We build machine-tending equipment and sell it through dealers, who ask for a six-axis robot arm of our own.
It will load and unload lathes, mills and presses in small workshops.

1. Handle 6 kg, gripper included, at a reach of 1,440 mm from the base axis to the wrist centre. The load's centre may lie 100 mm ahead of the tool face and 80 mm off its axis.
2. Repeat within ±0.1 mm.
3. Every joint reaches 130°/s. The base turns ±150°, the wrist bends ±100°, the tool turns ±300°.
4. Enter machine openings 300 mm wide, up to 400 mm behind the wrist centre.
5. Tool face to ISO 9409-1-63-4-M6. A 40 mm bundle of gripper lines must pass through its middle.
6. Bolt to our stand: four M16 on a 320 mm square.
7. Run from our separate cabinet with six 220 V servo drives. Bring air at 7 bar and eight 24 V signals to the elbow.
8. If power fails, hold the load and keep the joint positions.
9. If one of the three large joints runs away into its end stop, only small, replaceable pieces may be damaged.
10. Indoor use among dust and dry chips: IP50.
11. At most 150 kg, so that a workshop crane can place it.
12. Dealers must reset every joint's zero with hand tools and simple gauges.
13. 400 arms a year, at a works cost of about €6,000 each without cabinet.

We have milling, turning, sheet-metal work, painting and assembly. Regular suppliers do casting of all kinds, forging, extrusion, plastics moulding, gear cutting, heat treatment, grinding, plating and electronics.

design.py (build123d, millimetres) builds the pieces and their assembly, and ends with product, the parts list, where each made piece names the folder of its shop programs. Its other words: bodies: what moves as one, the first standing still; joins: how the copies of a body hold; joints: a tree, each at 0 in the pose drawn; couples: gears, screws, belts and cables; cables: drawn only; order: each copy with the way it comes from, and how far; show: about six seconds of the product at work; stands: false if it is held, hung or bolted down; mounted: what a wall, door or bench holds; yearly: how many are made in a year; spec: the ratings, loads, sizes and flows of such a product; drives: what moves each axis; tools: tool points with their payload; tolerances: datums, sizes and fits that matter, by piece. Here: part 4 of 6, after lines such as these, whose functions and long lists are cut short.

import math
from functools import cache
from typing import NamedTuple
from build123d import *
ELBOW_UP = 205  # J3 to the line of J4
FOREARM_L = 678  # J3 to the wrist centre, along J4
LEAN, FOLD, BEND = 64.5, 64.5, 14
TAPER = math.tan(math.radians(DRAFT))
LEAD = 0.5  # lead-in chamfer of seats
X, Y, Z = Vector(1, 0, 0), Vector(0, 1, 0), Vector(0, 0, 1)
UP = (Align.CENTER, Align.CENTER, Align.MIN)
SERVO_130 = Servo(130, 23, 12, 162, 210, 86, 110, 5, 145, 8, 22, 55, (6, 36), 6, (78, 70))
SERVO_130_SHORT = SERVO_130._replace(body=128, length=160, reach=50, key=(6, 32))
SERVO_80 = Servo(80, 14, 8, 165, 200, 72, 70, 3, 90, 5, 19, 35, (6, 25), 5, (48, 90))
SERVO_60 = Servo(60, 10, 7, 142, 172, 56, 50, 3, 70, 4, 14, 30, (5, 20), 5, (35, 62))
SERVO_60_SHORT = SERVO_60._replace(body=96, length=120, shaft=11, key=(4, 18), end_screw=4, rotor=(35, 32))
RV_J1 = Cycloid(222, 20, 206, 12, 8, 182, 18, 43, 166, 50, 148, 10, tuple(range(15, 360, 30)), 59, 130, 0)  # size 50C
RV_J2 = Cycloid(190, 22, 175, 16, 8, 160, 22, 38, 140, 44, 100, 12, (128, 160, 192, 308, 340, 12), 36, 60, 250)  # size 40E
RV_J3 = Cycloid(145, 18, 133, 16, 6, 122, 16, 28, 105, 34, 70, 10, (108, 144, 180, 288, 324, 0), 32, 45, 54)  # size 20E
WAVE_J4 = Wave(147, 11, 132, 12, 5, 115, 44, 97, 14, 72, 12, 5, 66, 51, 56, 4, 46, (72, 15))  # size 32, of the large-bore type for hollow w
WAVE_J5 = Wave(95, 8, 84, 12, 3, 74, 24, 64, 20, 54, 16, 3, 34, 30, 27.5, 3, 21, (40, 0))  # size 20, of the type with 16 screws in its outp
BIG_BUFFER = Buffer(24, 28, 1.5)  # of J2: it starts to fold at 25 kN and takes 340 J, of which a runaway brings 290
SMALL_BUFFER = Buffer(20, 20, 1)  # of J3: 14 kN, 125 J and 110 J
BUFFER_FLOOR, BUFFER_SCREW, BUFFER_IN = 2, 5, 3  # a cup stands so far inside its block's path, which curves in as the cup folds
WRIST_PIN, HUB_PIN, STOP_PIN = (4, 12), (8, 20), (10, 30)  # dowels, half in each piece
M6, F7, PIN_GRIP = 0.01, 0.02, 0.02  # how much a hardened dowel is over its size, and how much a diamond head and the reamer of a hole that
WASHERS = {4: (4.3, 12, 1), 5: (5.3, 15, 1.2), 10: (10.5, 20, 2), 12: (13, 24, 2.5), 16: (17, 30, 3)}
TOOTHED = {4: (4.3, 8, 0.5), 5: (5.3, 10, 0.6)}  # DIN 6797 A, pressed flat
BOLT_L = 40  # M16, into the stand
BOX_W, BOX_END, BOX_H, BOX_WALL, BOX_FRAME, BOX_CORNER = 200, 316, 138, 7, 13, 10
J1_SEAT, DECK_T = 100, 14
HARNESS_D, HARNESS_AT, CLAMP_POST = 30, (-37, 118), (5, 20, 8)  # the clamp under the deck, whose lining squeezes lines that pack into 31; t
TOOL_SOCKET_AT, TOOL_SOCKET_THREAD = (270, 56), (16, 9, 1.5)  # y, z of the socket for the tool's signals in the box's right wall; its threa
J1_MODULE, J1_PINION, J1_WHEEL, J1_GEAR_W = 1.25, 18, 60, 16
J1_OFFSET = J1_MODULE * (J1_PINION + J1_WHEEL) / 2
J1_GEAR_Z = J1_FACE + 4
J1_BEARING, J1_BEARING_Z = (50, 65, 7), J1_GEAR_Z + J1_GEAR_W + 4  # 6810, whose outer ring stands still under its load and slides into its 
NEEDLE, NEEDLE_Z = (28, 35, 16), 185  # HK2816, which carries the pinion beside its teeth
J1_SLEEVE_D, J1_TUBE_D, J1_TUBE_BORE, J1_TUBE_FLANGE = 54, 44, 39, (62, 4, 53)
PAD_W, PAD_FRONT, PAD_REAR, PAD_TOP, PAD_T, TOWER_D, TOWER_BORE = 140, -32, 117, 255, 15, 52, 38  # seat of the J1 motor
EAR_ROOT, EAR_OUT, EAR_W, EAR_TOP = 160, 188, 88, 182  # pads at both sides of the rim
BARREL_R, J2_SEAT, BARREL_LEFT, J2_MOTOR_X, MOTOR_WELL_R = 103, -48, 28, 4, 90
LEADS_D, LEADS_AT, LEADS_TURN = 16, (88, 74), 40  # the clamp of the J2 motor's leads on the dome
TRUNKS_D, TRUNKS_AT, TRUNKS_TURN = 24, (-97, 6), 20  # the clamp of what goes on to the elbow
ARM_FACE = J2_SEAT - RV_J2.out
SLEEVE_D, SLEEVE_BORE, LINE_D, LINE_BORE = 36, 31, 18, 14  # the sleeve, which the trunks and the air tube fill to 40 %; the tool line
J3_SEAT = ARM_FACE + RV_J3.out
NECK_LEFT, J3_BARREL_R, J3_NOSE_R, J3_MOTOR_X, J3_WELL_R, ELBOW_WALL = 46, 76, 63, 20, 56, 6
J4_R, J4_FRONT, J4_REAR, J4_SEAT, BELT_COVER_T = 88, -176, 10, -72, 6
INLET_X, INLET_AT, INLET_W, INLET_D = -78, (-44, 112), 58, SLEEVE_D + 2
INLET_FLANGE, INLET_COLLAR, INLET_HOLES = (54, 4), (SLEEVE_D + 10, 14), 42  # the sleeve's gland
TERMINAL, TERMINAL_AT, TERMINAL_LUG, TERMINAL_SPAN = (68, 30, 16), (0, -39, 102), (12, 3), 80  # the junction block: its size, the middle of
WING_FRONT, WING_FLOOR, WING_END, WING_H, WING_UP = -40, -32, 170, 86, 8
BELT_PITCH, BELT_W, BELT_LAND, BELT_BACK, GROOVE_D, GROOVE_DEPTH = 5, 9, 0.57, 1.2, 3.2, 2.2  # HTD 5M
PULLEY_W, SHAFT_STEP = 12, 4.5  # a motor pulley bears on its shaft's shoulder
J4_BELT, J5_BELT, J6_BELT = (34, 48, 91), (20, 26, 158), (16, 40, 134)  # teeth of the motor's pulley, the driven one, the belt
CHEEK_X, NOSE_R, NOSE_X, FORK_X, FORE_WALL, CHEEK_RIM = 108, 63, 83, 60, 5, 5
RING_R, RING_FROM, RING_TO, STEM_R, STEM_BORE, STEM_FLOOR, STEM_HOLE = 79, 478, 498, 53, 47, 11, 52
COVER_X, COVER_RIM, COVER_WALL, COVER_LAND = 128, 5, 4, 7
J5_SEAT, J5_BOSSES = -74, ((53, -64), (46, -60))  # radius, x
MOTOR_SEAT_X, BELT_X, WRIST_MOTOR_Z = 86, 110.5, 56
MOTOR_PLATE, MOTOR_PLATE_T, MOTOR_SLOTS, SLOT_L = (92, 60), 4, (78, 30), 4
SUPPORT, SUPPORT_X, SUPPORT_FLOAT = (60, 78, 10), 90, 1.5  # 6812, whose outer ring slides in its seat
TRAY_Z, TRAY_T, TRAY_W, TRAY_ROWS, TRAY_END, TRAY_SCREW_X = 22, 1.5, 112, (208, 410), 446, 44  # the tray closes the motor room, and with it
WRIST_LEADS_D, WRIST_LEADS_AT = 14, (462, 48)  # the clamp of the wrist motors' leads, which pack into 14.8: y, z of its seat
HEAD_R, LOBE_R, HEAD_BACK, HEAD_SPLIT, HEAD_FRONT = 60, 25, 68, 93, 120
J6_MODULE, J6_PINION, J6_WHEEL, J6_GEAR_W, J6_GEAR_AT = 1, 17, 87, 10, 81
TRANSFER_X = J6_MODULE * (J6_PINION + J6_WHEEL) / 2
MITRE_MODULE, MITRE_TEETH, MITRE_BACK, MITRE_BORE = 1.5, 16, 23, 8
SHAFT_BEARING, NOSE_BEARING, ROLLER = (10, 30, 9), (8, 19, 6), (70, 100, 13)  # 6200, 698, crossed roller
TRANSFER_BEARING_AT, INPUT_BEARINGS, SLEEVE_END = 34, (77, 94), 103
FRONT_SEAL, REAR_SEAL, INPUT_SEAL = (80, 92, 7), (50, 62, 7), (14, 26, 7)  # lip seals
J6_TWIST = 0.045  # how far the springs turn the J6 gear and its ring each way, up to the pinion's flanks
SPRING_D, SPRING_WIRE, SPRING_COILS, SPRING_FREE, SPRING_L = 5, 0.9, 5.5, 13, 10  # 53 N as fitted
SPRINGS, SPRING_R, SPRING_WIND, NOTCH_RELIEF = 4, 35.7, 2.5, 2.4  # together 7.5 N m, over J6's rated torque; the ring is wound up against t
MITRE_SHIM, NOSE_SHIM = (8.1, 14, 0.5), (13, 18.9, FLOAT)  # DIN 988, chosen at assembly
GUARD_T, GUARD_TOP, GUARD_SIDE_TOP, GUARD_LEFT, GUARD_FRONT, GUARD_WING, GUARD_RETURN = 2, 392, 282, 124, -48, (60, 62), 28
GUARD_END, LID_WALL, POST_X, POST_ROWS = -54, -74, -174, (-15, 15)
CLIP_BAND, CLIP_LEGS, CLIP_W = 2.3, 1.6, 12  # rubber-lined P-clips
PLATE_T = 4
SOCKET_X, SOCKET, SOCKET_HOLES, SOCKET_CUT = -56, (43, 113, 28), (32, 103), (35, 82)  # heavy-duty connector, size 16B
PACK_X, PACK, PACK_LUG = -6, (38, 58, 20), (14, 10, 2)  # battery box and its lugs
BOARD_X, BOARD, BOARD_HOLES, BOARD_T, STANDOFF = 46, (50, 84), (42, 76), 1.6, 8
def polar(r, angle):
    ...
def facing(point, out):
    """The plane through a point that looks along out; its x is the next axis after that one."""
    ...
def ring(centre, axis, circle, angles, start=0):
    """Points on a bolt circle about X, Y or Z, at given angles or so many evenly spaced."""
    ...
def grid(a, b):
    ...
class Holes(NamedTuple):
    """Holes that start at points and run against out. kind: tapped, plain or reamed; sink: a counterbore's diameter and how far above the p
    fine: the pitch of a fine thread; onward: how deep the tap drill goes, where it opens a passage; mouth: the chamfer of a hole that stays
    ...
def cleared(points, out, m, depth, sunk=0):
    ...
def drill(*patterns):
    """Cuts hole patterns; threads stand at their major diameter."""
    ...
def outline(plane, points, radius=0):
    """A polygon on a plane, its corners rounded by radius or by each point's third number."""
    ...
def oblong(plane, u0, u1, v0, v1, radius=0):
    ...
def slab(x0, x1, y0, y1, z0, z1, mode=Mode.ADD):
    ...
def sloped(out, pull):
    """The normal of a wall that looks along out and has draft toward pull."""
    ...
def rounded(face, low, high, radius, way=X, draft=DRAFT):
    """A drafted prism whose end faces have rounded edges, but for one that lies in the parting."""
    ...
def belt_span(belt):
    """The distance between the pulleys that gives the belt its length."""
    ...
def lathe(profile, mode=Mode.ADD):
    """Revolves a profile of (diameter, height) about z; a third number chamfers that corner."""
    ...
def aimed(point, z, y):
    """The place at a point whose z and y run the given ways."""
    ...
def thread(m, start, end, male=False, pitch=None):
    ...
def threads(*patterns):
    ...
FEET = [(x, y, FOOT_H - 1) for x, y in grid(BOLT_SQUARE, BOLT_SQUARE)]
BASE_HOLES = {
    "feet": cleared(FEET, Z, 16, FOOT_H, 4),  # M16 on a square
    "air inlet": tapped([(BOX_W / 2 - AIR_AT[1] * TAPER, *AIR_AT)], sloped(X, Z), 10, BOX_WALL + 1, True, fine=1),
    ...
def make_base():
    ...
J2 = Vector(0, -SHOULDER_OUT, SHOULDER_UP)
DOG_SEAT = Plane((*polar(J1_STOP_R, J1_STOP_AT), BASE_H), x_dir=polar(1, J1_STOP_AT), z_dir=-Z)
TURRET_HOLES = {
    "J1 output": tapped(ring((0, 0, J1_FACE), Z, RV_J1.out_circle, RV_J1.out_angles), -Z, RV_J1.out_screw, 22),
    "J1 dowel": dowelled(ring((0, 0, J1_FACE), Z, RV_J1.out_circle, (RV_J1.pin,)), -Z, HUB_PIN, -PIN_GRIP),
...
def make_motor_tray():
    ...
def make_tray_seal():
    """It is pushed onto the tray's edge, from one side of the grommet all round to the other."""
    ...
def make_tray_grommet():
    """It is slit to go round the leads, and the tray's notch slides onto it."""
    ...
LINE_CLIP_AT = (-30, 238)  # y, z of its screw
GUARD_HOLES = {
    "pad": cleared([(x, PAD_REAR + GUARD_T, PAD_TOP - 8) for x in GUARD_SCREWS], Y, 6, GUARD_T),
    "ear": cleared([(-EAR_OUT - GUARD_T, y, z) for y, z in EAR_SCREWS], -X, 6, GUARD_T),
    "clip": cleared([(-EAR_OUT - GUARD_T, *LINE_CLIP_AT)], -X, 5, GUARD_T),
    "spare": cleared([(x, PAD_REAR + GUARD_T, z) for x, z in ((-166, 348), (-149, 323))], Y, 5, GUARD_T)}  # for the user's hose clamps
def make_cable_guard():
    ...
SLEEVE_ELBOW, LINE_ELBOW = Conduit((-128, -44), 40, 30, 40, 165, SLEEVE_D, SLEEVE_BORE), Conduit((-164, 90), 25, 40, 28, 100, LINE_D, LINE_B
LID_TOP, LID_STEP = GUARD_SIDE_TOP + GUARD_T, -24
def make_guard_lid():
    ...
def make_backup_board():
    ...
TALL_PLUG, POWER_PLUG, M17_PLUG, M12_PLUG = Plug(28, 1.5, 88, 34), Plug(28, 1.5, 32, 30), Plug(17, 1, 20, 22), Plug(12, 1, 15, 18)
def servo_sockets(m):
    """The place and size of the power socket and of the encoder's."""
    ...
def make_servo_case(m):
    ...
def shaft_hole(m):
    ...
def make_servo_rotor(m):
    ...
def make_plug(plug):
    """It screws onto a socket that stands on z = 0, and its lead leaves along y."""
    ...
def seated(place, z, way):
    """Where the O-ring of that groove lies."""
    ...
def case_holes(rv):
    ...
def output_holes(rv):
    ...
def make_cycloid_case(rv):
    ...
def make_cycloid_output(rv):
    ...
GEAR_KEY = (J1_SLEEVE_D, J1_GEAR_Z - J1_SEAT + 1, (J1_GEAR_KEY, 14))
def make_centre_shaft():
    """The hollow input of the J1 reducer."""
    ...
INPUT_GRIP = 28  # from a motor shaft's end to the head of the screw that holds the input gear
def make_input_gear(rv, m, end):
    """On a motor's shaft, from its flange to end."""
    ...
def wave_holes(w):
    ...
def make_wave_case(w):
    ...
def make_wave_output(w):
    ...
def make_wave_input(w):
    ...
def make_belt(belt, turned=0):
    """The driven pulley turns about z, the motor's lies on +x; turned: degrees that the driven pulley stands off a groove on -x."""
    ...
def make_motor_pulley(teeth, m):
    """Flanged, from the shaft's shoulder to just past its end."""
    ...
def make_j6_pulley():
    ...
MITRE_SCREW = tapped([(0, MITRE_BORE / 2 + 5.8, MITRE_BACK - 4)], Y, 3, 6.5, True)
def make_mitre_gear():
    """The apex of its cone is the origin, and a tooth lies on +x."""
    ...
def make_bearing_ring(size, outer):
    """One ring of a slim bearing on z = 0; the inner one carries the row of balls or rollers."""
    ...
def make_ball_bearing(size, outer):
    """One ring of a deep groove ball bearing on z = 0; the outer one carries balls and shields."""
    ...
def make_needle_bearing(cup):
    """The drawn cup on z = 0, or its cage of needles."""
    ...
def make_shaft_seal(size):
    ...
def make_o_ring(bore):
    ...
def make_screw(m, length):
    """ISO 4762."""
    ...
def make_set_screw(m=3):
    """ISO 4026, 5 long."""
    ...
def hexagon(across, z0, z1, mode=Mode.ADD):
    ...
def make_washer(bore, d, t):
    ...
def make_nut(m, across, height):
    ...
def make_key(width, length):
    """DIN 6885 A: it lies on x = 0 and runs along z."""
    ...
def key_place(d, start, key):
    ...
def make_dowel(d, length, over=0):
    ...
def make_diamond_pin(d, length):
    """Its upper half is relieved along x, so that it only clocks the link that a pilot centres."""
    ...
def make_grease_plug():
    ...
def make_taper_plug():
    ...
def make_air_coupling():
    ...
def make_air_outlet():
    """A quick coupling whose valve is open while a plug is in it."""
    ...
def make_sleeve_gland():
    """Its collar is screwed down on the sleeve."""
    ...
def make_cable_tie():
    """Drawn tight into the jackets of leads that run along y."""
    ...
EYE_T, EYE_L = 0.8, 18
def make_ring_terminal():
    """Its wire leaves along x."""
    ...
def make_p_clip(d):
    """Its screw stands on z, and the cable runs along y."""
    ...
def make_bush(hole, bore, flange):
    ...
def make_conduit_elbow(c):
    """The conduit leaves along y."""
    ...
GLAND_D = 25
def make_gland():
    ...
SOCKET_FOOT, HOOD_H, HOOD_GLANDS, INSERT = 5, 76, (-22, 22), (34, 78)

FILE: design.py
def make_socket():
    """Panel housing with its insert and four latches; z = 0 on the plate."""
    w, h, height = SOCKET
    with BuildPart() as socket:
        extrude(oblong(Plane.XY, -w / 2, w / 2, -h / 2, h / 2, 4), amount=SOCKET_FOOT)
        extrude(oblong(Plane.XY, -w / 2, w / 2, 10 - h / 2, h / 2 - 10, 6), amount=height)
        extrude(oblong(Plane.XY.offset(-10), -INSERT[0] / 2, INSERT[0] / 2, -INSERT[1] / 2, INSERT[1] / 2, 3), amount=height + 20)
        for side in (1, -1):
            with Locations(*[(side * (w / 2 + 0.5), y, 0) for y in HOOD_GLANDS]):
                add(extrude(outline(Plane.XZ, [(-side, 12), (side * 3, 12), (side * 3, height + 16), (-side * 0.4, height + 13), (-side * 0.4, height + 12), (side * 0.6, height + 11.9), (side * 0.6, 20), (-side, 20)]), amount=7, both=True, mode=Mode.PRIVATE))
        drill(cleared([(x, y, SOCKET_FOOT) for x, y in grid(*SOCKET_HOLES)], Z, 4, SOCKET_FOOT))
    return socket.part


def make_hood():
    w, h, height = SOCKET
    with BuildPart() as hood:
        add(rounded(oblong(Plane.XY.offset(height + 11.8), -w / 2, w / 2, 10 - h / 2, h / 2 - 10, 6), 0, HOOD_H - 11.8, 5, Z))
        extrude(oblong(Plane.XY.offset(height), -w / 2 - 0.9, w / 2 + 0.9, 9 - h / 2, h / 2 - 9, 6), amount=11.8)
        extrude(oblong(Plane.XY.offset(height), -INSERT[0] / 2 - 0.1, INSERT[0] / 2 + 0.1, -INSERT[1] / 2 - 0.1, INSERT[1] / 2 + 0.1, 3), amount=10.5, mode=Mode.SUBTRACT)
        drill(hood_holes())
    return hood.part


def hood_holes():
    """The cables come in at the side."""
    return Holes([((HOOD_H - 34) * TAPER - SOCKET[0] / 2, y, SOCKET[2] + HOOD_H - 22) for y in HOOD_GLANDS], sloped(-X, Z), GLAND_D, 30)


def make_tool_socket():
    """An M12 panel socket, IEC 61076-2-101."""
    m, length, _ = TOOL_SOCKET_THREAD
    with BuildPart() as socket:
        lathe([(0, -length), (m, -length, LEAD), (m, 0), (12, 0), (12, 15, LEAD), (8.2, 15), (8.2, 6), (0, 6)])
        hexagon(19, 0, 5)
    return socket.part


def make_battery_box():
    (w, length, t), (lug_w, lug_l, lug_t) = PACK, PACK_LUG
    with BuildPart() as box:
        add(rounded(oblong(Plane.XY, -w / 2, w / 2, -length / 2, length / 2, 3), 0, t, 2, Z))
        extrude(oblong(Plane.XY, -lug_w / 2, lug_w / 2, -length / 2 - lug_l, length / 2 + lug_l, 3), amount=lug_t)
        drill(cleared([(0, y, lug_t) for _, y in PACK_POINTS], Z, 3, lug_t))
    return box.part


def standoff_threads(m, length, stud):
    return [thread(m, (0, 0, 0), (0, 0, -stud), True), thread(m, (0, 0, length), (0, 0, length - 2 * m))]


BOARD_POST, LID_POST = (3, STANDOFF, PLATE_T), (5, GUARD_SIDE_TOP - EAR_TOP, 8)  # thread, length, stud


@cache
def make_standoff(m, length, stud):
    with BuildPart() as standoff:
        hexagon({3: 5.5, 5: 8}[m], 0, length)
        lathe([(0, -stud), (m, -stud, 0.3), (m, 0), (0, 0)])
        drill(Holes([(0, 0, length)], Z, m, 2 * m))
    return standoff.part


# The trunks end in the junction block's back, and each lead has a keyed plug on its front.
POWER_WAYS = {axis: (15 * k - 22.5, -7) for k, axis in enumerate(("J4", "J3", "J5", "J6"))}
SIGNAL_WAYS = {name: (13 * k - 26, 8) for k, name in enumerate(("J4", "J3", "tool", "J5", "J6"))}
POWER_WAY, SIGNAL_WAY, WAY_DEPTH, LATCH_AT = (13, 11, 20), (11, 8, 18), 8, 3  # a plug's width and height, how far it stands out, and how far in; where its latch catches


def make_junction_block():
    (w, h, t), (lug_w, lug_t) = TERMINAL, TERMINAL_LUG
    with BuildPart() as block:
        extrude(oblong(Plane.XY, -w / 2, w / 2, -h / 2, h / 2, 2), amount=t)
        with Locations((0, TERMINAL_POINTS[0][1], 0)):
            Box(TERMINAL_SPAN + lug_w - 2, lug_w, lug_t, align=UP)
        for ways, size in ((POWER_WAYS, POWER_WAY), (SIGNAL_WAYS, SIGNAL_WAY)):
            with Locations(*[(*p, t - WAY_DEPTH) for p in ways.values()]):
                Box(size[0] - 2, size[1] - 2, WAY_DEPTH, align=UP, mode=Mode.SUBTRACT)
            for u, v in ways.values():  # the windows that the latches drop into
                slab(u - 2, u + 2, v, v + size[1] / 2, t - WAY_DEPTH, t - LATCH_AT + 0.1, Mode.SUBTRACT)
        drill(cleared([(*p, lug_t) for p in TERMINAL_POINTS], Z, 4, lug_t))
    return block.part


@cache
def make_junction_plug(size):
    w, h, length = size
    with BuildPart() as plug:
        extrude(oblong(Plane.XY, -w / 2, w / 2, -h / 2, h / 2, 1), amount=length)
        slab(1.05 - w / 2, w / 2 - 1.05, 1.05 - h / 2, h / 2 - 1.05, 0.5 - WAY_DEPTH, 0)
        extrude(outline(Plane.YZ, [(h / 2 - 1.1, -LATCH_AT - 3), (h / 2 - 0.7, -LATCH_AT), (h / 2 - 1.1, -LATCH_AT)]), amount=1.5, both=True)
    return plug.part


def make_signal_plug():
    """A spare plug on its lead; the lead comes in along z."""
    with BuildPart() as plug:
        extrude(oblong(Plane.XY, -6, 6, -3.5, 3.5, 1), amount=24)
        slab(-2, 2, 3.5, 5, 8, 22)
    return plug.part


# ================================================================ where everything stands
WORLD = Pos(0, 0, BOLT_L - WASHERS[16][2] - FEET[0][2])  # the face of the stand, which the four bolts go into
ARM = WORLD * Pos(J2) * Rot(-LEAN, 0, 0)
ELBOW = ARM * Pos(J3_ON_ARM) * Rot(FOLD, 0, 0)
FOREARM = ELBOW * Pos(0, -FOREARM_L, ELBOW_UP)
WRIST = FOREARM * Rot(BEND, 0, 0)
FLIP = Rot(180, 0, 0)


def up(z):
    return Pos(0, 0, z)


def spin(angle):
    return Rot(0, 0, angle)


def on(frame, point, out):
    return frame * facing(point, out).location


def belt_frame(centre, motor, out):
    """At the driven pulley, with x toward the motor."""
    way = motor - centre
    return Plane(centre, x_dir=way - out * way.dot(out), z_dir=out).location


def rotor_frame(frame, belt, m, turned=0):
    """The motor's shaft in the frame of its belt, turned until the teeth mesh."""
    return frame * Pos(belt_span(belt), 0, PULLEY_W / 2 - m.reach - 0.5) * spin(180 / belt[0] * (belt[2] % 2) + turned * belt[1] / belt[0])


PLATE = WORLD * aimed((0, BOX_END, BOX_H / 2), Y, -Z)
CONNECTOR = PLATE * Pos(SOCKET_X, 0, PLATE_T)
AIR_INLET, TOOL_SOCKET = (WORLD * BASE_HOLES[name].places()[0] for name in ("air inlet", "tool socket"))
J1_UNIT, J1_MOTOR = WORLD * up(J1_SEAT), WORLD * aimed((0, J1_OFFSET, PAD_TOP), -Z, X)
J1_INPUT, J1_ROTOR, J1_DOG = J1_UNIT * spin(90), J1_MOTOR * spin(180 / J1_PINION), WORLD * DOG_SEAT.location
J2_UNIT, J2_OUTPUT, J2_MOTOR = on(WORLD, J2 + X * J2_SEAT, -X), on(ARM, X * J2_SEAT, -X), WORLD * aimed(J2 + X * J2_MOTOR_X, -X, Z)
J3_UNIT, J3_OUTPUT, J3_MOTOR = on(ELBOW, X * J3_SEAT, -X), on(ARM, J3_ON_ARM + X * J3_SEAT, -X), ELBOW * aimed(X * J3_MOTOR_X, -X, Z)
J4_UNIT, J4_SERVO = on(ELBOW, J4 + Y * J4_SEAT, -Y), ELBOW * aimed(J4_MOTOR, Y, -Z)
J4_LOOP = ELBOW * belt_frame(J4 + Y * (WING_FRONT + SERVO_60.reach + 0.5 - PULLEY_W / 2), J4_MOTOR, Y)
J4_WHEEL = ELBOW * belt_frame(J4 + Y * (J4_SEAT + WAVE_J4.in_end), J4_MOTOR, Y)
J4_ROTOR = rotor_frame(J4_LOOP, J4_BELT, SERVO_60)
BELT_COVER, JUNCTION_COVER = ELBOW * REAR.location, on(ELBOW, JUNCTION_MID, X)
J5_UNIT, J5_OUTPUT = on(FOREARM, X * J5_SEAT, X), on(WRIST, X * J5_SEAT, X)
J5_MOTOR, J6_MOTOR = (FOREARM * aimed(at, X * side, Z) for side, at in WRIST_MOTORS.items())
J5_LOOP, J6_LOOP = (FOREARM * belt_frame(X * side * BELT_X, at, X * side) for side, at in WRIST_MOTORS.items())
J5_WHEEL = FOREARM * belt_frame(X * (J5_SEAT - WAVE_J5.in_end), WRIST_MOTORS[-1], -X)
J6_INPUT = WRIST * Plane((0, 0, 0), x_dir=-Y, z_dir=X).location * spin(180 / MITRE_TEETH)
J6_TURNED = 180 + 180 / MITRE_TEETH + BEND - math.degrees(math.asin(WRIST_MOTOR_Z / belt_span(J6_BELT)))
J5_ROTOR, J6_ROTOR = rotor_frame(J5_LOOP, J5_BELT, SERVO_60_SHORT), rotor_frame(J6_LOOP, J6_BELT, SERVO_60_SHORT, J6_TURNED)
KNUCKLE, HEAD_FRAME = on(WRIST, (0, 0, 0), X), WRIST * Plane.XZ.location
J6_TRANSFER = HEAD_FRAME * Pos(TRANSFER)
J6_MAIN, J6_SPLIT = (HEAD_FRAME * spin(side * math.degrees(2 * J6_TWIST / (J6_MODULE * J6_WHEEL))) for side in (1, -1))
J6_SPRINGS = [on(J6_SPLIT * spin(360 * k / SPRINGS), (SPRING_R, -SPRING_L / 2, (RING_TEETH[0] + MAIN_TEETH[0]) / 2), Y) for k in range(SPRINGS)]
MOTORS = {"J1": (J1_MOTOR, SERVO_130_SHORT, (0, -90)), "J2": (J2_MOTOR, SERVO_130, (-120, -90)), "J3": (J3_MOTOR, SERVO_80, (80, 60)),
          "J4": (J4_SERVO, SERVO_60, (-50, -55)), "J5": (J5_MOTOR, SERVO_60_SHORT, (-45, -45)), "J6": (J6_MOTOR, SERVO_60_SHORT, (25, 45))}  # and how its two plugs are turned
PLUGS = {axis: [(frame * place * spin(angle), TALL_PLUG if (axis, plug) == ("J2", POWER_PLUG) else plug) for (place, plug), angle in zip(servo_sockets(m), angles)] for axis, (frame, m, angles) in MOTORS.items()}
TIES = [ARM * aimed(p, -X, Z) for p in ARM_HOLES["ties"].points]
LINE_CLIP = WORLD * aimed((-EAR_OUT - GUARD_T, *LINE_CLIP_AT), -X, -Y)
SLEEVE_START, LINE_START = (WORLD * Pos(*c.at, LID_TOP) * spin(c.turn) for c in (SLEEVE_ELBOW, LINE_ELBOW))
ARM_CLIPS = [ARM * pad for pad in CLIP_PADS]
CLAMP_SEATS = [WORLD * aimed(BASE_HOLES["clamp"].points[0], -Z, -Y), *[WORLD * aimed(TURRET_HOLES[name].points[0], Z, -Vector(polar(1, a))) for name, a in (("lead clamp", LEADS_TURN), ("trunk clamp", TRUNKS_TURN))]]
HARNESS_CLIP, LEADS_CLIP, TRUNKS_CLIP = (seat * up(CLAMP_POST[1]) for seat in CLAMP_SEATS)
WRIST_CLIP = FOREARM * aimed(FOREARM_HOLES["clamp"].points[0], -Z, Y)
LEAD_TIES = [WORLD * aimed(p, Vector(run).cross(Vector(run).cross(-X)), run) for p, run in (((244, 56, 396), (-0.3, -0.4, 1)), ((202, 14, 470), (-0.45, -0.6, 1)), ((140, -108, 642), (-0.4, -0.75, 0.6)))]
EARTHS = [WORLD * aimed(BASE_HOLES["earth"].points[0], -Z, X), ELBOW * aimed(ELBOW_EARTH_AT, X, -Z)]
VENTS = [frame * holes.places(-1)[0] for frame, holes in (*[(WORLD, TURRET_HOLES[name]) for name in ("J1 grease", "J1 vent", "J2 vent")], (ELBOW, ELBOW_HOLES["J3 vent"]),
                                                          (WRIST, WRIST_HOLES["grease"]), (WRIST, WRIST_HOLES["vent"]), (J1_UNIT, output_holes(RV_J1)[2]))]
J2_BUFFERS, J3_BUFFERS = ([frame * holes[f"buffer {side}"].places()[0] for side in (1, -1)] for frame, holes in ((WORLD, TURRET_HOLES), (ELBOW, ELBOW_HOLES)))
MITRES = [J6_INPUT * up(TRANSFER_X), J6_TRANSFER]
SET_SCREWS = [on(gear, (0, MITRE_SEAT / 2 + 5, MITRE_SCREW.points[0][2]), Y) for gear in MITRES]
BUSHES, INLET = [ELBOW * ELBOW_HOLES[name].places()[0] for name in ("bush", "rear bush", "front bush")], on(ELBOW, (INLET_X, *INLET_AT), -X)
AIR_OUTLET, JUNCTION_BLOCK = ELBOW * ELBOW_HOLES["air outlet"].places()[0], ELBOW * TERMINAL_SEAT.location
POWER_PLUGS, SIGNAL_PLUGS = ({name: JUNCTION_BLOCK * Pos(*p, TERMINAL[2]) for name, p in ways.items()} for ways in (POWER_WAYS, SIGNAL_WAYS))
BUNDLE_END = ELBOW * Pos(166, 22, 54) * Rot(0, 90, 0)
SPARE_PLUGS = [BUNDLE_END * Rot(lean, tilt, 0) * up(40) for tilt, lean in ((-28, -4), (-14, 10), (-6, -12), (4, 0), (14, -20))]


def heads(holes, lift=0, frame=WORLD):
    return [frame * place for place in holes.places(lift)]


def motor_heads(frame, m):
    return [on(frame, p, -Z) for p in ring((0, 0, -m.flange), Z, m.circle, 4, 45)]


def dowels(pin, *seats):
    """Each seat is a frame and the holes that hold the dowels."""
    return [place for frame, holes in seats for place in heads(holes, -pin[1] / 2, frame)]


WRIST_DOWELS = dowels(WRIST_PIN, (WRIST, WRIST_HOLES["ear dowel"]), (WRIST, WRIST_HOLES["dowels"]), (FOREARM, FOREARM_HOLES["J4 dowel"]), (WRIST, EAR_HOLES["J5 dowel"]))
HUB_DOWELS = [place * spin(rv.pin) for place, rv in zip(dowels(HUB_PIN, (WORLD, TURRET_HOLES["J1 dowel"]), (ARM, ARM_HOLES["hub dowels"])), (RV_J1, RV_J2, RV_J3))]
STOP_DOWELS = dowels(STOP_PIN, (WORLD, TURRET_HOLES["dog dowel"]), (ARM, ARM_HOLES["block dowels"]))
PULLEY_ENDS = [frame * up(SERVO_60.reach + 0.5) for frame in (J5_ROTOR, J6_ROTOR)] + [J6_INPUT * up(INPUT_END)]
SCREWS = {  # thread, length, where the heads bear, body, finish
    "J1 case screw": (8, 30, heads(case_holes(RV_J1), DECK_T - 1, J1_UNIT), "base", "black"),
    "Plate screw": (5, 12, heads(BASE_HOLES["plate"], PLATE_T), "base", "bright"),
    "Socket screw": (4, 10, heads(PLATE_HOLES["socket"], SOCKET_FOOT, PLATE), "base", "bright"),
    "Battery screw": (3, 6, [on(PLATE, (*p, -PACK_LUG[2]), -Z) for p in PACK_POINTS], "base", "bright"),
    "Board screw": (3, 6, [on(PLATE, (*p, -STANDOFF - BOARD_T), -Z) for p in BOARD_POINTS], "base", "bright"),
    "Earth screw": (5, 10, [EARTHS[0] * up(EYE_T + TOOTHED[5][2])], "base", "bright"),
    "Harness clamp screw": (5, 10, [HARNESS_CLIP * up(CLIP_LEGS)], "base", "bright"),
    "J1 output screw": (10, 70, heads(output_holes(RV_J1)[0], 0, J1_UNIT), "turret", "black"),
    "J1 tube screw": (4, 10, heads(output_holes(RV_J1)[1], J1_TUBE_FLANGE[1], J1_UNIT), "turret", "black"),
    "J1 motor screw": (8, 25, motor_heads(J1_MOTOR, SERVO_130), "turret", "black"),
    "J1 pinion screw": (6, 60, [J1_ROTOR * up(PINION_SCREW)], "J1 rotor", "black"),
    "Dog screw": (10, 30, heads(DOG_HOLE_SET["screws"], 0, J1_DOG), "turret", "black"),
    "J2 buffer screw": (BUFFER_SCREW, 10, [place * up(BUFFER_FLOOR) for place in J2_BUFFERS], "turret", "bright"),
    "J2 case screw": (8, 40, heads(TURRET_HOLES["J2 case"], RV_J2.flange), "turret", "white"),
    "J2 motor screw": (8, 25, motor_heads(J2_MOTOR, SERVO_130), "turret", "black"),
    "J2 gear screw": (6, 40, [J2_MOTOR * up(SERVO_130.reach + INPUT_GRIP)], "J2 rotor", "black"),
    "Guard screw": (6, 10, heads(GUARD_HOLES["pad"]) + heads(GUARD_HOLES["ear"]), "turret", "white"),
    "Lead clamp screw": (5, 10, [LEADS_CLIP * up(CLIP_LEGS)], "turret", "black"),
    "Trunk clamp screw": (5, 10, [TRUNKS_CLIP * up(CLIP_LEGS)], "turret", "black"),
    "Spare screw": (5, 10, heads(GUARD_HOLES["spare"]), "turret", "white"),
    "Guard clip screw": (5, 12, [LINE_CLIP * up(CLIP_LEGS)], "turret", "black"),
    "Lid screw": (5, 10, [WORLD * Pos(POST_X, y, LID_TOP) for y in POST_ROWS], "turret", "white"),
    "J2 hub screw": (12, 40, heads(ARM_HOLES["J2"], WASHERS[12][2], ARM), "arm", "white"),
    "J3 hub screw": (10, 35, heads(ARM_HOLES["J3"], WASHERS[10][2], ARM), "arm", "white"),
    "Block screw": (8, 45, [place for block in ARM_BLOCKS for place in heads(BLOCK_HOLE_SET["screws"], 0, ARM * block.location)], "arm", "white"),
    "Tie screw": (5, 8, [tie * up(CLIP_LEGS) for tie in TIES], "arm", "black"),
    "Sleeve clip screw": (5, 25, heads(ARM_HOLES["sleeve"], 0, ARM), "arm", "white"),
    "J3 buffer screw": (BUFFER_SCREW, 10, [place * up(BUFFER_FLOOR) for place in J3_BUFFERS], "elbow", "bright"),
    "J3 case screw": (6, 30, heads(ELBOW_HOLES["J3 case"], RV_J3.flange, ELBOW), "elbow", "white"),
    "J3 motor screw": (5, 16, motor_heads(J3_MOTOR, SERVO_80), "elbow", "black"),
    "J3 gear screw": (5, 40, [J3_MOTOR * up(SERVO_80.reach + INPUT_GRIP)], "J3 rotor", "black"),
    "J4 case screw": (5, 25, heads(ELBOW_HOLES["J4 case"], WAVE_J4.flange, ELBOW), "elbow", "black"),
    "J4 motor screw": (4, 20, motor_heads(J4_SERVO, SERVO_60), "elbow", "black"),
    "J4 pulley screw": (4, 20, heads(pulley_holes(WAVE_J4), 0, J4_WHEEL), "J4 input", "black"),
    "J4 shaft screw": (5, 12, [J4_ROTOR * up(SERVO_60.reach + 0.5 + WASHERS[5][2])], "J4 rotor", "black"),
    "Belt cover screw": (4, 14, heads(ELBOW_HOLES["belt cover"], BELT_COVER_T, ELBOW), "elbow", "white"),
    "J4 tube screw": (4, 10, heads(BELT_COVER_HOLES, J4_TUBE_FLANGE[1], BELT_COVER), "elbow", "bright"),
    "Junction cover screw": (4, 10, heads(ELBOW_HOLES["junction cover"], JUNCTION_T + TOOTHED[4][2], ELBOW), "elbow", "white"),
    "Junction block screw": (4, 12, heads(ELBOW_HOLES["junction block"], TERMINAL_LUG[1], ELBOW), "elbow", "bright"),
    "Elbow earth screw": (5, 10, [EARTHS[1] * up(EYE_T + TOOTHED[5][2])], "elbow", "bright"),
    "Gland screw": (4, 12, heads(ELBOW_HOLES["gland"], INLET_FLANGE[1], ELBOW), "elbow", "white"),
    "J4 output screw": (5, 20, heads(wave_holes(WAVE_J4)["output"], STEM_FLOOR, J4_UNIT), "forearm", "black"),
    "J5 case screw": (3, 20, heads(FOREARM_HOLES["J5 case"], WAVE_J5.flange, FOREARM), "forearm", "black"),
    "J5 motor screw": (4, 12, motor_heads(J5_MOTOR, SERVO_60), "forearm", "black"),
    "J6 motor screw": (4, 12, motor_heads(J6_MOTOR, SERVO_60), "forearm", "black"),
    "Motor plate screw": (4, 12, [place for side in WRIST_MOTORS for place in heads(FOREARM_HOLES[f"motor {side}"], MOTOR_PLATE_T, FOREARM)], "forearm", "black"),
    "Wrist clamp screw": (5, 10, [WRIST_CLIP * up(CLIP_LEGS)], "forearm", "bright"),
    "Tray screw": (4, 10, heads(FOREARM_HOLES["tray"], TRAY_T, FOREARM), "forearm", "white"),
    "Fork cover screw": (4, 12, [place for side in (1, -1) for place in heads(FOREARM_HOLES[f"cover {side}"], COVER_RIM, FOREARM)], "forearm", "white"),
    "J5 pulley screw": (3, 20, heads(pulley_holes(WAVE_J5), 0, J5_WHEEL), "J5 input", "black"),
    "J5 shaft screw": (4, 10, [PULLEY_ENDS[0] * up(WASHERS[4][2])], "J5 rotor", "black"),
    "J6 shaft screw": (4, 10, [PULLEY_ENDS[1] * up(WASHERS[4][2])], "J6 rotor", "black"),
    "J6 pulley screw": (4, 10, [PULLEY_ENDS[2] * up(WASHERS[4][2])], "J6 input", "black"),
    "Ear screw": (3, 20, heads(EAR_HOLES["output"], 0, WRIST), "wrist", "white"),
    "Foot screw": (5, 16, heads(WRIST_HOLES["ear"], 0, WRIST), "wrist", "black"),
    "Sleeve screw": (4, 30, heads(SLEEVE_HOLES, 0, KNUCKLE), "wrist", "black"),
    "Housing screw": (4, 40, heads(RETAINER_HOLES, 0, HEAD_FRAME), "wrist", "bright"),
    "J6 gear screw": (4, 35, heads(J6_HUB_HOLES, 0, HEAD_FRAME), "flange", "black")}

DRY = ("Battery screw", "Board screw", "Earth screw", "Elbow earth screw", "Junction cover screw", "Junction block screw",  # in plastics, on the board, or earthing through a toothed washer
       "Spare screw", "Sleeve clip screw")  # in lock nuts


def locked(name):
    """All other screws turn or shake, and go in with thread lock."""
    return name if name in DRY else name + ", thread lock"


def screws(name):
    m, length, places = SCREWS[name][:3]
    return [(place, make_screw(m, length)) for place in places]


if __name__ == "__main__":
    assembly = Compound(children=[
        WORLD * make_base(),  # Base-1
        *[place * make_washer(*WASHERS[16]) for place in heads(BASE_HOLES["feet"])],  # Floor washer
        *[place * make_screw(16, BOLT_L) for place in heads(BASE_HOLES["feet"], WASHERS[16][2])],  # Floor bolt
        AIR_INLET * make_air_coupling(),  # Air coupling-1
        TOOL_SOCKET * make_tool_socket(),  # Tool socket-1
        *[place * make_ring_terminal() for place in EARTHS],  # Earth terminal
        *[place * up(EYE_T) * make_washer(*TOOTHED[5]) for place in EARTHS],  # Earth washer
        *[seat * make_standoff(*CLAMP_POST) for seat in CLAMP_SEATS],  # Clamp post
        HARNESS_CLIP * make_p_clip(HARNESS_D),  # Harness clamp-1
        LEADS_CLIP * make_p_clip(LEADS_D),  # Lead clamp-1
        TRUNKS_CLIP * make_p_clip(TRUNKS_D),  # Trunk clamp-1
        *[place * make_cable_tie() for place in LEAD_TIES],  # Cable tie
        WRIST_CLIP * make_p_clip(WRIST_LEADS_D),  # Wrist clamp-1
        PLATE * make_connector_plate(),  # Connector plate-1
        CONNECTOR * make_socket(),  # Socket-1
        CONNECTOR * make_hood(),  # Hood-1
        *[place * make_gland() for place in heads(hood_holes(), 0, CONNECTOR)],  # Hood gland
        PLATE * Pos(PACK_X, 0, 0) * FLIP * make_battery_box(),  # Battery box-1
        *[on(PLATE, (*p, 0), -Z) * make_standoff(*BOARD_POST) for p in BOARD_POINTS],  # Standoff
        PLATE * Pos(BOARD_X, 0, -STANDOFF) * FLIP * make_backup_board(),  # Backup board-1
        J1_UNIT * make_cycloid_case(RV_J1),  # J1 reducer case-1
        J1_UNIT * make_cycloid_output(RV_J1),  # J1 reducer output-1
        J1_INPUT * make_centre_shaft(),  # J1 reducer input-1
        J1_INPUT * key_place(*GEAR_KEY) * make_key(*GEAR_KEY[2]),  # J1 gear key-1
        WORLD * up(J1_GEAR_Z) * spin(90) * make_j1_centre_gear(),  # J1 centre gear-1
        WORLD * up(J1_BEARING_Z) * make_bearing_ring(J1_BEARING, True),  # J1 bearing outer ring-1
        WORLD * up(J1_BEARING_Z) * make_bearing_ring(J1_BEARING, False),  # J1 bearing inner ring-1
        J1_UNIT * up(J1_CARRIER_END) * make_j1_cable_tube(),  # J1 cable tube-1
        *[J1_UNIT * up(J1_CARRIER_END + start + TUBE_GROOVE[1] / 2) * make_o_ring(TUBE_GROOVE[0]) for start in TUBE_GROOVES],  # Tube O-ring
        seated(J1_UNIT, RV_J1.out, -1) * make_o_ring(RV_J1.seal_d),  # J1 output O-ring-1
        WORLD * make_turret(),  # Turret-1
        J1_DOG * make_j1_dog(),  # J1 dog-1
        *[place * make_buffer(BIG_BUFFER) for place in J2_BUFFERS],  # J2 buffer
        *[place * make_diamond_pin(*HUB_PIN) for place in HUB_DOWELS],  # Hub dowel
        *[place * make_dowel(*STOP_PIN, M6) for place in STOP_DOWELS],  # Stop dowel
        WORLD * Pos(0, J1_OFFSET, NEEDLE_Z) * make_needle_bearing(True),  # Pinion bearing cup-1
        WORLD * Pos(0, J1_OFFSET, NEEDLE_Z) * make_needle_bearing(False),  # Pinion bearing needles-1
        J1_MOTOR * make_servo_case(SERVO_130_SHORT),  # J1 motor-1
        J1_ROTOR * make_servo_rotor(SERVO_130_SHORT),  # J1 motor rotor-1
        J1_ROTOR * make_j1_pinion(),  # J1 pinion-1
        *[seated(frame, 0, -1) * make_o_ring(SERVO_130.pilot) for frame in (J1_MOTOR, J2_MOTOR)],  # Motor O-ring
        J2_UNIT * make_cycloid_case(RV_J2),  # J2 reducer case-1
        J2_OUTPUT * make_cycloid_output(RV_J2),  # J2 reducer output-1
        J2_MOTOR * make_input_gear(RV_J2, SERVO_130, J2_MOTOR_X - ARM_FACE - 4),  # J2 reducer input-1
        seated(J2_UNIT, 0, 1) * make_o_ring(RV_J2.body_d),  # J2 case O-ring-1
        seated(J2_OUTPUT, RV_J2.out, -1) * make_o_ring(RV_J2.seal_d),  # J2 output O-ring-1
        J2_MOTOR * make_servo_case(SERVO_130),  # J2 motor-1
        J2_MOTOR * make_servo_rotor(SERVO_130),  # J2 motor rotor-1
        WORLD * make_cable_guard(),  # Cable guard-1
        *[place * make_standoff(*LID_POST) for place in heads(TURRET_HOLES["posts"])],  # Lid post
        WORLD * make_guard_lid(),  # Guard lid-1
        SLEEVE_START * make_conduit_elbow(SLEEVE_ELBOW),  # Sleeve elbow-1
        SLEEVE_START * up(-GUARD_T) * FLIP * make_nut(SLEEVE_ELBOW.d, 46, 6),  # Sleeve elbow nut-1
        LINE_START * make_conduit_elbow(LINE_ELBOW),  # Line elbow-1
        LINE_START * up(-GUARD_T) * FLIP * make_nut(LINE_ELBOW.d, 32, 6),  # Line elbow nut-1
        LINE_CLIP * make_p_clip(LINE_D),  # Line clip-1
        *[place * make_nut(5, 8, 6.2) for place in (LINE_CLIP * up(-GUARD_T) * FLIP, *[clip * up(CLIP_LEGS) for clip in ARM_CLIPS], *[p * FLIP for p in heads(GUARD_HOLES["spare"], -GUARD_T)])],  # Clip nut
        ARM * make_lower_arm(),  # Lower arm-1
        *[ARM * block.location * make_stop_block() for block in ARM_BLOCKS],  # Stop block
        *[place * make_grease_plug() for place in heads(ARM_HOLES["grease"], 0, ARM)],  # Grease plug
        *[place * make_taper_plug() for place in VENTS],  # Vent plug
        *[tie * make_p_clip(LINE_D) for tie in TIES],  # Tie
        *[clip * make_p_clip(SLEEVE_D) for clip in ARM_CLIPS],  # Sleeve clip
        *[place * make_washer(*WASHERS[12]) for place in heads(ARM_HOLES["J2"], 0, ARM)],  # J2 hub washer
        *[place * make_washer(*WASHERS[10]) for place in heads(ARM_HOLES["J3"], 0, ARM)],  # J3 hub washer
        J3_UNIT * make_cycloid_case(RV_J3),  # J3 reducer case-1
        J3_OUTPUT * make_cycloid_output(RV_J3),  # J3 reducer output-1
        J3_MOTOR * make_input_gear(RV_J3, SERVO_80, J3_MOTOR_X - ARM_FACE - 4),  # J3 reducer input-1
        seated(J3_UNIT, 0, 1) * make_o_ring(RV_J3.body_d),  # J3 case O-ring-1
        seated(J3_OUTPUT, RV_J3.out, -1) * make_o_ring(RV_J3.seal_d),  # J3 output O-ring-1
        ELBOW * make_elbow(),  # Elbow housing-1
        *[place * make_buffer(SMALL_BUFFER) for place in J3_BUFFERS],  # J3 buffer
        J3_MOTOR * make_servo_case(SERVO_80),  # J3 motor-1
        J3_MOTOR * make_servo_rotor(SERVO_80),  # J3 motor rotor-1
        seated(J3_MOTOR, 0, -1) * make_o_ring(SERVO_80.pilot),  # J3 motor O-ring-1
        J4_UNIT * make_wave_case(WAVE_J4),  # J4 reducer case-1
        J4_UNIT * make_wave_output(WAVE_J4),  # J4 reducer output-1
        J4_WHEEL * FLIP * up(WAVE_J4.in_end) * make_wave_input(WAVE_J4),  # J4 reducer input-1
        J4_WHEEL * make_j4_pulley(),  # J4 pulley-1
        J4_SERVO * make_servo_case(SERVO_60),  # J4 motor-1
        J4_ROTOR * make_servo_rotor(SERVO_60),  # J4 motor rotor-1
        J4_SERVO * up(WING_FLOOR - WING_FRONT) * make_nut_plate(),  # Nut plate-1
        J4_ROTOR * make_motor_pulley(J4_BELT[0], SERVO_60),  # J4 motor pulley-1
        J4_ROTOR * up(SERVO_60.reach + 0.5) * make_washer(*WASHERS[5]),  # J4 pulley washer-1
        J4_LOOP * make_belt(J4_BELT),  # J4 belt-1
        BELT_COVER * make_belt_cover(),  # Belt cover-1
        BELT_COVER * up(BELT_COVER_T) * make_j4_cable_tube(),  # J4 cable tube-1
        JUNCTION_COVER * make_junction_cover(),  # Junction cover-1
        *[place * make_bush(*BUSH) for place in BUSHES],  # Cable bush
        INLET * make_sleeve_gland(),  # Sleeve gland-1
        AIR_OUTLET * make_air_outlet(),  # Air outlet-1
        *[place * make_washer(*TOOTHED[4]) for place in heads(ELBOW_HOLES["junction cover"], JUNCTION_T, ELBOW)],  # Cover washer
        JUNCTION_BLOCK * make_junction_block(),  # Junction block-1
        *[place * make_junction_plug(POWER_WAY) for place in POWER_PLUGS.values()],  # Junction power plug
        *[place * make_junction_plug(SIGNAL_WAY) for place in SIGNAL_PLUGS.values()],  # Junction signal plug
        *[place * make_signal_plug() for place in SPARE_PLUGS],  # Spare plug
        FOREARM * make_forearm(),  # Forearm-1
        FOREARM * Pos(CHEEK_X, 0, 0) * make_left_cover(),  # Left fork cover-1
        FOREARM * Pos(-CHEEK_X, 0, 0) * make_right_cover(),  # Right fork cover-1
        on(FOREARM, (0, 0, 0), X) * make_motor_tray(),  # Motor tray-1
        on(FOREARM, (0, 0, 0), X) * make_tray_seal(),  # Tray seal-1
        on(FOREARM, (0, 0, 0), X) * make_tray_grommet(),  # Tray grommet-1
        FOREARM * FOREARM_HOLES["zero plug"].places(-1)[0] * make_set_screw(5),  # Zero plug-1
        *[on(FOREARM, at, X * side) * make_motor_plate() for side, at in WRIST_MOTORS.items()],  # Motor plate
        *[frame * make_servo_case(SERVO_60_SHORT) for frame in (J5_MOTOR, J6_MOTOR)],  # Wrist motor
        *[frame * make_servo_rotor(SERVO_60_SHORT) for frame in (J5_ROTOR, J6_ROTOR)],  # Wrist motor rotor
        J5_ROTOR * make_motor_pulley(J5_BELT[0], SERVO_60_SHORT),  # J5 motor pulley-1
        J6_ROTOR * make_motor_pulley(J6_BELT[0], SERVO_60_SHORT),  # J6 motor pulley-1
        *[place * make_washer(*WASHERS[4]) for place in PULLEY_ENDS],  # Pulley washer
        J5_LOOP * make_belt(J5_BELT),  # J5 belt-1
        J6_LOOP * make_belt(J6_BELT, J6_TURNED),  # J6 belt-1
        J5_UNIT * make_wave_case(WAVE_J5),  # J5 reducer case-1
        J5_OUTPUT * make_wave_output(WAVE_J5),  # J5 reducer output-1
        J5_WHEEL * FLIP * up(WAVE_J5.in_end) * make_wave_input(WAVE_J5),  # J5 reducer input-1
        J5_WHEEL * make_j5_pulley(),  # J5 pulley-1
        WRIST * make_wrist_ear(),  # Wrist ear-1
        WRIST * make_wrist_body(),  # Wrist body-1
        *[place * make_dowel(*WRIST_PIN) for place in WRIST_DOWELS],  # Dowel
        KNUCKLE * up(SUPPORT_X) * make_bearing_ring(SUPPORT, True),  # Support bearing outer ring-1
        KNUCKLE * up(SUPPORT_X) * make_bearing_ring(SUPPORT, False),  # Support bearing inner ring-1
        KNUCKLE * make_wrist_sleeve(),  # Wrist sleeve-1
        *[place * make_ball_bearing(SHAFT_BEARING, True) for place in (*[KNUCKLE * up(z) for z in INPUT_BEARINGS], J6_TRANSFER * up(TRANSFER_BEARING_AT))],  # Shaft bearing outer ring
        *[place * make_ball_bearing(SHAFT_BEARING, False) for place in (*[KNUCKLE * up(z) for z in INPUT_BEARINGS], J6_TRANSFER * up(TRANSFER_BEARING_AT))],  # Shaft bearing inner ring
        J6_INPUT * make_j6_input_shaft(),  # J6 input shaft-1
        J6_INPUT * make_bearing_spacer(),  # Bearing spacer-1
        KNUCKLE * up(INPUT_BEARINGS[1] - 0.5 - INPUT_SEAL[2]) * make_shaft_seal(INPUT_SEAL),  # Input seal-1
        J6_INPUT * make_j6_pulley(),  # J6 pulley-1
        J6_INPUT * key_place(*INPUT_KEYS[1]) * make_key(*PULLEY_KEY),  # Pulley key-1
        *[place * make_mitre_gear() for place in MITRES],  # Mitre gear
        *[place * up(MITRE_BACK) * make_washer(*MITRE_SHIM) for place in MITRES],  # Mitre shim
        *[place * make_set_screw() for place in SET_SCREWS],  # Set screw, thread lock
        *[place * make_key(*MITRE_KEY) for place in (J6_INPUT * key_place(*INPUT_KEYS[0]), J6_TRANSFER * key_place(*PINION_KEY))],  # Mitre key
        J6_TRANSFER * make_j6_pinion_shaft(),  # J6 pinion shaft-1
        J6_TRANSFER * up(HEAD_SPLIT) * make_ball_bearing(NOSE_BEARING, True),  # Nose bearing outer ring-1
        J6_TRANSFER * up(HEAD_SPLIT) * make_ball_bearing(NOSE_BEARING, False),  # Nose bearing inner ring-1
        J6_TRANSFER * up(HEAD_SPLIT + NOSE_BEARING[2]) * make_washer(*NOSE_SHIM),  # Nose shim-1
        WRIST * make_flange_housing(),  # Flange housing-1
        HEAD_FRAME * up(ROLLER_AT) * make_bearing_ring(ROLLER, True),  # Roller bearing outer ring-1
        HEAD_FRAME * up(ROLLER_AT) * make_bearing_ring(ROLLER, False),  # Roller bearing inner ring-1
        J6_MAIN * make_j6_gear(),  # J6 gear-1
        J6_SPLIT * make_j6_gear_ring(),  # J6 gear ring-1
        J6_SPLIT * make_j6_gear_hub(),  # J6 gear hub-1
        *[place * make_j6_gear_spring() for place in J6_SPRINGS],  # J6 gear spring
        HEAD_FRAME * make_tool_flange(),  # Tool flange-1
        HEAD_FRAME * make_flange_liner(),  # Flange liner-1
        HEAD_FRAME * make_bearing_retainer(),  # Bearing retainer-1
        HEAD_FRAME * up(SEAL_AT) * make_shaft_seal(FRONT_SEAL),  # Front seal-1
        HEAD_FRAME * up(GEAR_FLOOR) * FLIP * make_shaft_seal(REAR_SEAL),  # Rear seal-1
        PLUGS["J1"][0][0] * make_plug(POWER_PLUG),  # J1 power plug-1
        PLUGS["J2"][0][0] * make_plug(TALL_PLUG),  # J2 power plug-1
        *[place * make_plug(plug) for place, plug in (PLUGS["J1"][1], PLUGS["J2"][1], *[PLUGS[axis][0] for axis in ("J3", "J4", "J5", "J6")])],  # M17 plug
        *[place * make_plug(plug) for place, plug in [PLUGS[axis][1] for axis in ("J3", "J4", "J5", "J6")]],  # M12 plug
        *[place * screw for place, screw in screws("J1 case screw")],  # J1 case screw, thread lock
        *[place * screw for place, screw in screws("Plate screw")],  # Plate screw, thread lock
        *[place * screw for place, screw in screws("Socket screw")],  # Socket screw, thread lock
        *[place * screw for place, screw in screws("Battery screw")],  # Battery screw
        *[place * screw for place, screw in screws("Board screw")],  # Board screw
        *[place * screw for place, screw in screws("Earth screw")],  # Earth screw
        *[place * screw for place, screw in screws("Harness clamp screw")],  # Harness clamp screw, thread lock
        *[place * screw for place, screw in screws("J1 output screw")],  # J1 output screw, thread lock
        *[place * screw for place, screw in screws("J1 tube screw")],  # J1 tube screw, thread lock
        *[place * screw for place, screw in screws("J1 motor screw")],  # J1 motor screw, thread lock
        *[place * screw for place, screw in screws("J1 pinion screw")],  # J1 pinion screw, thread lock
        *[place * screw for place, screw in screws("Dog screw")],  # Dog screw, thread lock
        *[place * screw for place, screw in screws("J2 buffer screw")],  # J2 buffer screw, thread lock
        *[place * screw for place, screw in screws("J2 case screw")],  # J2 case screw, thread lock
        *[place * screw for place, screw in screws("J2 motor screw")],  # J2 motor screw, thread lock
        *[place * screw for place, screw in screws("J2 gear screw")],  # J2 gear screw, thread lock
        *[place * screw for place, screw in screws("Guard screw")],  # Guard screw, thread lock
        *[place * screw for place, screw in screws("Lead clamp screw")],  # Lead clamp screw, thread lock
        *[place * screw for place, screw in screws("Trunk clamp screw")],  # Trunk clamp screw, thread lock
        *[place * screw for place, screw in screws("Spare screw")],  # Spare screw
        *[place * screw for place, screw in screws("Guard clip screw")],  # Guard clip screw, thread lock
        *[place * screw for place, screw in screws("Lid screw")],  # Lid screw, thread lock
        *[place * screw for place, screw in screws("J2 hub screw")],  # J2 hub screw, thread lock
        *[place * screw for place, screw in screws("J3 hub screw")],  # J3 hub screw, thread lock
        *[place * screw for place, screw in screws("Block screw")],  # Block screw, thread lock
        *[place * screw for place, screw in screws("Tie screw")],  # Tie screw, thread lock
        *[place * screw for place, screw in screws("Sleeve clip screw")],  # Sleeve clip screw
        *[place * screw for place, screw in screws("J3 buffer screw")],  # J3 buffer screw, thread lock
        *[place * screw for place, screw in screws("J3 case screw")],  # J3 case screw, thread lock
        *[place * screw for place, screw in screws("J3 motor screw")],  # J3 motor screw, thread lock
        *[place * screw for place, screw in screws("J3 gear screw")],  # J3 gear screw, thread lock
        *[place * screw for place, screw in screws("J4 case screw")],  # J4 case screw, thread lock
        *[place * screw for place, screw in screws("J4 motor screw")],  # J4 motor screw, thread lock
        *[place * screw for place, screw in screws("J4 pulley screw")],  # J4 pulley screw, thread lock
        *[place * screw for place, screw in screws("J4 shaft screw")],  # J4 shaft screw, thread lock
        *[place * screw for place, screw in screws("Belt cover screw")],  # Belt cover screw, thread lock
        *[place * screw for place, screw in screws("J4 tube screw")],  # J4 tube screw, thread lock
        *[place * screw for place, screw in screws("Junction cover screw")],  # Junction cover screw
        *[place * screw for place, screw in screws("Junction block screw")],  # Junction block screw
        *[place * screw for place, screw in screws("Elbow earth screw")],  # Elbow earth screw
        *[place * screw for place, screw in screws("Gland screw")],  # Gland screw, thread lock
        *[place * screw for place, screw in screws("J4 output screw")],  # J4 output screw, thread lock
        *[place * screw for place, screw in screws("J5 case screw")],  # J5 case screw, thread lock
        *[place * screw for place, screw in screws("J5 motor screw")],  # J5 motor screw, thread lock
        *[place * screw for place, screw in screws("J6 motor screw")],  # J6 motor screw, thread lock
        *[place * screw for place, screw in screws("Motor plate screw")],  # Motor plate screw, thread lock
        *[place * screw for place, screw in screws("Wrist clamp screw")],  # Wrist clamp screw, thread lock
        *[place * screw for place, screw in screws("Tray screw")],  # Tray screw, thread lock
        *[place * screw for place, screw in screws("Fork cover screw")],  # Fork cover screw, thread lock
        *[place * screw for place, screw in screws("J5 pulley screw")],  # J5 pulley screw, thread lock
        *[place * screw for place, screw in screws("J5 shaft screw")],  # J5 shaft screw, thread lock
        *[place * screw for place, screw in screws("J6 shaft screw")],  # J6 shaft screw, thread lock
        *[place * screw for place, screw in screws("J6 pulley screw")],  # J6 pulley screw, thread lock
        *[place * screw for place, screw in screws("Ear screw")],  # Ear screw, thread lock
        *[place * screw for place, screw in screws("Foot screw")],  # Foot screw, thread lock
        *[place * screw for place, screw in screws("Sleeve screw")],  # Sleeve screw, thread lock
        *[place * screw for place, screw in screws("Housing screw")],  # Housing screw, thread lock
        *[place * screw for place, screw in screws("J6 gear screw")],  # J6 gear screw, thread lock
    ])


# ================================================================ the product
FINISH = {"white": "white paint", "black": "blackened steel", "bright": "zinc steel"}


def spot(frame, *point):
    return list((frame * Pos(*point)).position)


def way(frame, *direction):
    return list(((frame * Pos(*(direction or Z))).position - frame.position).normalized())


def copies(name, *numbers):
    """Name-1, or the copies with these numbers."""
    return [f"{name}-{k}" for k in numbers or (1,)]


def ones(*names):
    return [f"{name}-1" for name in names]


def made(folder, material, finish, *patterns):
    return {"folder": folder, "material": material, "finish": finish, **({"threads": threads(*patterns)} if patterns else {})}


def fit(seat, size="H7", position=None):
    """A bore as drawn, and the zone that its axis keeps to."""
    return {"at": list(Vector(seat.floor) + seat.out * (seat.lead or seat.height) / 2), "d": seat.d, "size": size, **({"position": position} if position else {})}


def pin_hole(holes, position):
    return [{"at": list(Vector(p) - holes.out * holes.depth / 2), "d": holes.d, "size": "H7", "position": position} for p in holes.points]


def on_seat(seat):
    """A point on a seat's floor, and one on its wall."""
    plane = facing(seat.floor, seat.out)
    return [list(plane.from_local_coords(p)) for p in ((0, seat.d / 2 - 1.5), (0, seat.d / 2, (seat.lead or seat.height) / 2))]


def held_close(datums, *features):
    return {"general": "ISO 2768-mK", **({"datums": datums} if datums else {}), "features": list(features)}


def bought(name, material, finish, grams, *cut):
    return {"bought": name, "material": material, "finish": finish, "grams": grams, **({"threads": [t for some in cut for t in some]} if cut else {})}


def soft(name, grams):
    return {**bought(name, "rubber NBR", "black rubber", grams), "flexible": True}


def stud(m, length, pitch=None):
    return [thread(m, (0, 0, 0), (0, 0, -length), True, pitch)]


def servo(names, rating, m, case_grams, rotor_grams):
    name = f"AC servo motor {rating}, 220 V, 3000 rpm, 23-bit absolute encoder"
    sockets = [thread(plug.d, spot(place, 0, 0, 0), spot(place, 0, 0, plug.d / 2), True, plug.pitch) for place, plug in servo_sockets(m)]
    return {names: bought(name, "aluminium", "black paint", case_grams, sockets), names + " rotor": bought(name, "steel", "ground steel", rotor_grams, threads(shaft_hole(m)))}


def cycloid(axis, name, rv, grams):
    return {f"{axis} reducer case": bought(name, "alloy steel", "white paint" if rv != RV_J1 else "steel", grams[0], threads(case_holes(rv))),
            f"{axis} reducer output": bought(name, "alloy steel", "steel", grams[1], threads(*output_holes(rv))),
            f"{axis} reducer input": bought(name, "alloy steel", "ground steel", grams[2])}


def strain_wave(axis, name, w, grams):
    return {f"{axis} reducer {part}": bought(name, "alloy steel", "white paint" if axis == "J5" and part != "input" else "steel", g, threads(holes)) for (part, holes), g in zip(wave_holes(w).items(), grams)}


def bearing(names, name, grams):
    return {f"{names} {side} ring": bought(name, "bearing steel", "ground steel", g) for side, g in zip(("outer", "inner"), grams)}


def plug_piece(plug, grams):
    return bought(f"keyed circular connector M{plug.d}, elbow plug", "zinc", "black plastic", grams, [thread(plug.d, (0, 0, 0), (0, 0, plug.d / 2), False, plug.pitch)])


def belt_piece(belt, grams):
    return {**soft(f"timing belt HTD 5M, {BELT_W} wide, endless, {belt[2] * BELT_PITCH} long, {belt[2]} teeth", grams), "material": "rubber CR"}

ALLOY, BAR, GEAR_STEEL, SHEET = "aluminium A356", "aluminium 6061-T6", "case-hardening steel 16MnCr5", "steel DC01"
CONNECTOR_NAME = "modular heavy-duty connector size 16B, 6 poles 40 A, 8 poles 16 A, 8 poles 10 A, 36 poles 4 A and earth, "
PIECES = {
    "Base": made("base", "cast iron", "black paint", *BASE_HOLES.values()),
    "Turret": made("turret", ALLOY, "white paint", *TURRET_HOLES.values()),
    "Lower arm": made("lower_arm", ALLOY, "white paint", *ARM_HOLES.values()),
    "Elbow housing": made("elbow", ALLOY, "white paint", *ELBOW_HOLES.values()),
    "Forearm": made("forearm", ALLOY, "white paint", *FOREARM_HOLES.values()),
    "Left fork cover": made("left_cover", ALLOY, "white paint"),
    "Right fork cover": made("right_cover", ALLOY, "white paint"),
    "Wrist body": made("wrist_body", ALLOY, "white paint", *WRIST_HOLES.values()),
    "Wrist ear": made("wrist_ear", BAR, "white paint", *EAR_HOLES.values()),
    "Flange housing": made("flange_housing", BAR, "black paint"),
    "Stop block": made("stop_block", "steel C45", "white paint"),
    "J1 dog": made("j1_dog", "mild steel S235", "zinc steel"),
    "J2 buffer": made("j2_buffer", "aluminium 6063-T6", "aluminium"),
    "J3 buffer": made("j3_buffer", "aluminium 6063-T6", "aluminium"),
    "J1 cable tube": made("j1_cable_tube", BAR, "aluminium"),
    "J1 centre gear": made("j1_centre_gear", GEAR_STEEL, "steel"),
    "J1 pinion": made("j1_pinion", GEAR_STEEL, "steel"),
    "J4 pulley": made("j4_pulley", BAR, "aluminium"),
    "J5 pulley": made("j5_pulley", BAR, "aluminium"),
    "J4 cable tube": made("j4_cable_tube", BAR, "aluminium"),
    "Wrist sleeve": made("wrist_sleeve", "aluminium 7075-T6", "aluminium"),
    "J6 input shaft": made("j6_input_shaft", "steel C45", "steel", INPUT_HOLE),
    "Bearing spacer": made("bearing_spacer", "steel C45", "steel"),
    "J6 pinion shaft": made("j6_pinion_shaft", GEAR_STEEL, "steel"),
    "J6 gear": made("j6_gear", GEAR_STEEL, "steel"),
    "J6 gear ring": made("j6_gear_ring", GEAR_STEEL, "steel"),
    "J6 gear hub": made("j6_gear_hub", "steel C45", "steel"),
    "J6 gear spring": made("j6_gear_spring", "spring steel", "steel"),
    "Tool flange": made("tool_flange", "steel C45", "blackened steel", *FLANGE_HOLES.values()),
    "Flange liner": made("flange_liner", BAR, "aluminium"),
    "Bearing retainer": made("bearing_retainer", BAR, "black paint"),
    "Connector plate": made("connector_plate", "mild steel S235", "black paint", *PLATE_HOLES.values()),
    "Belt cover": made("belt_cover", "aluminium 5052-H32", "white paint", BELT_COVER_HOLES),
    "Junction cover": made("junction_cover", SHEET, "white paint"),
    "Nut plate": made("nut_plate", "mild steel S235", "zinc steel", MOTOR_TAPS),
    "Motor plate": made("motor_plate", "mild steel S235", "zinc steel", MOTOR_TAPS),
    "Motor tray": made("motor_tray", "aluminium 5052-H32", "white paint"),
    "Cable guard": made("cable_guard", SHEET, "white paint"),
    "Guard lid": made("guard_lid", SHEET, "white paint"),
    "Backup board": made("backup_board", "FR4", "green"),
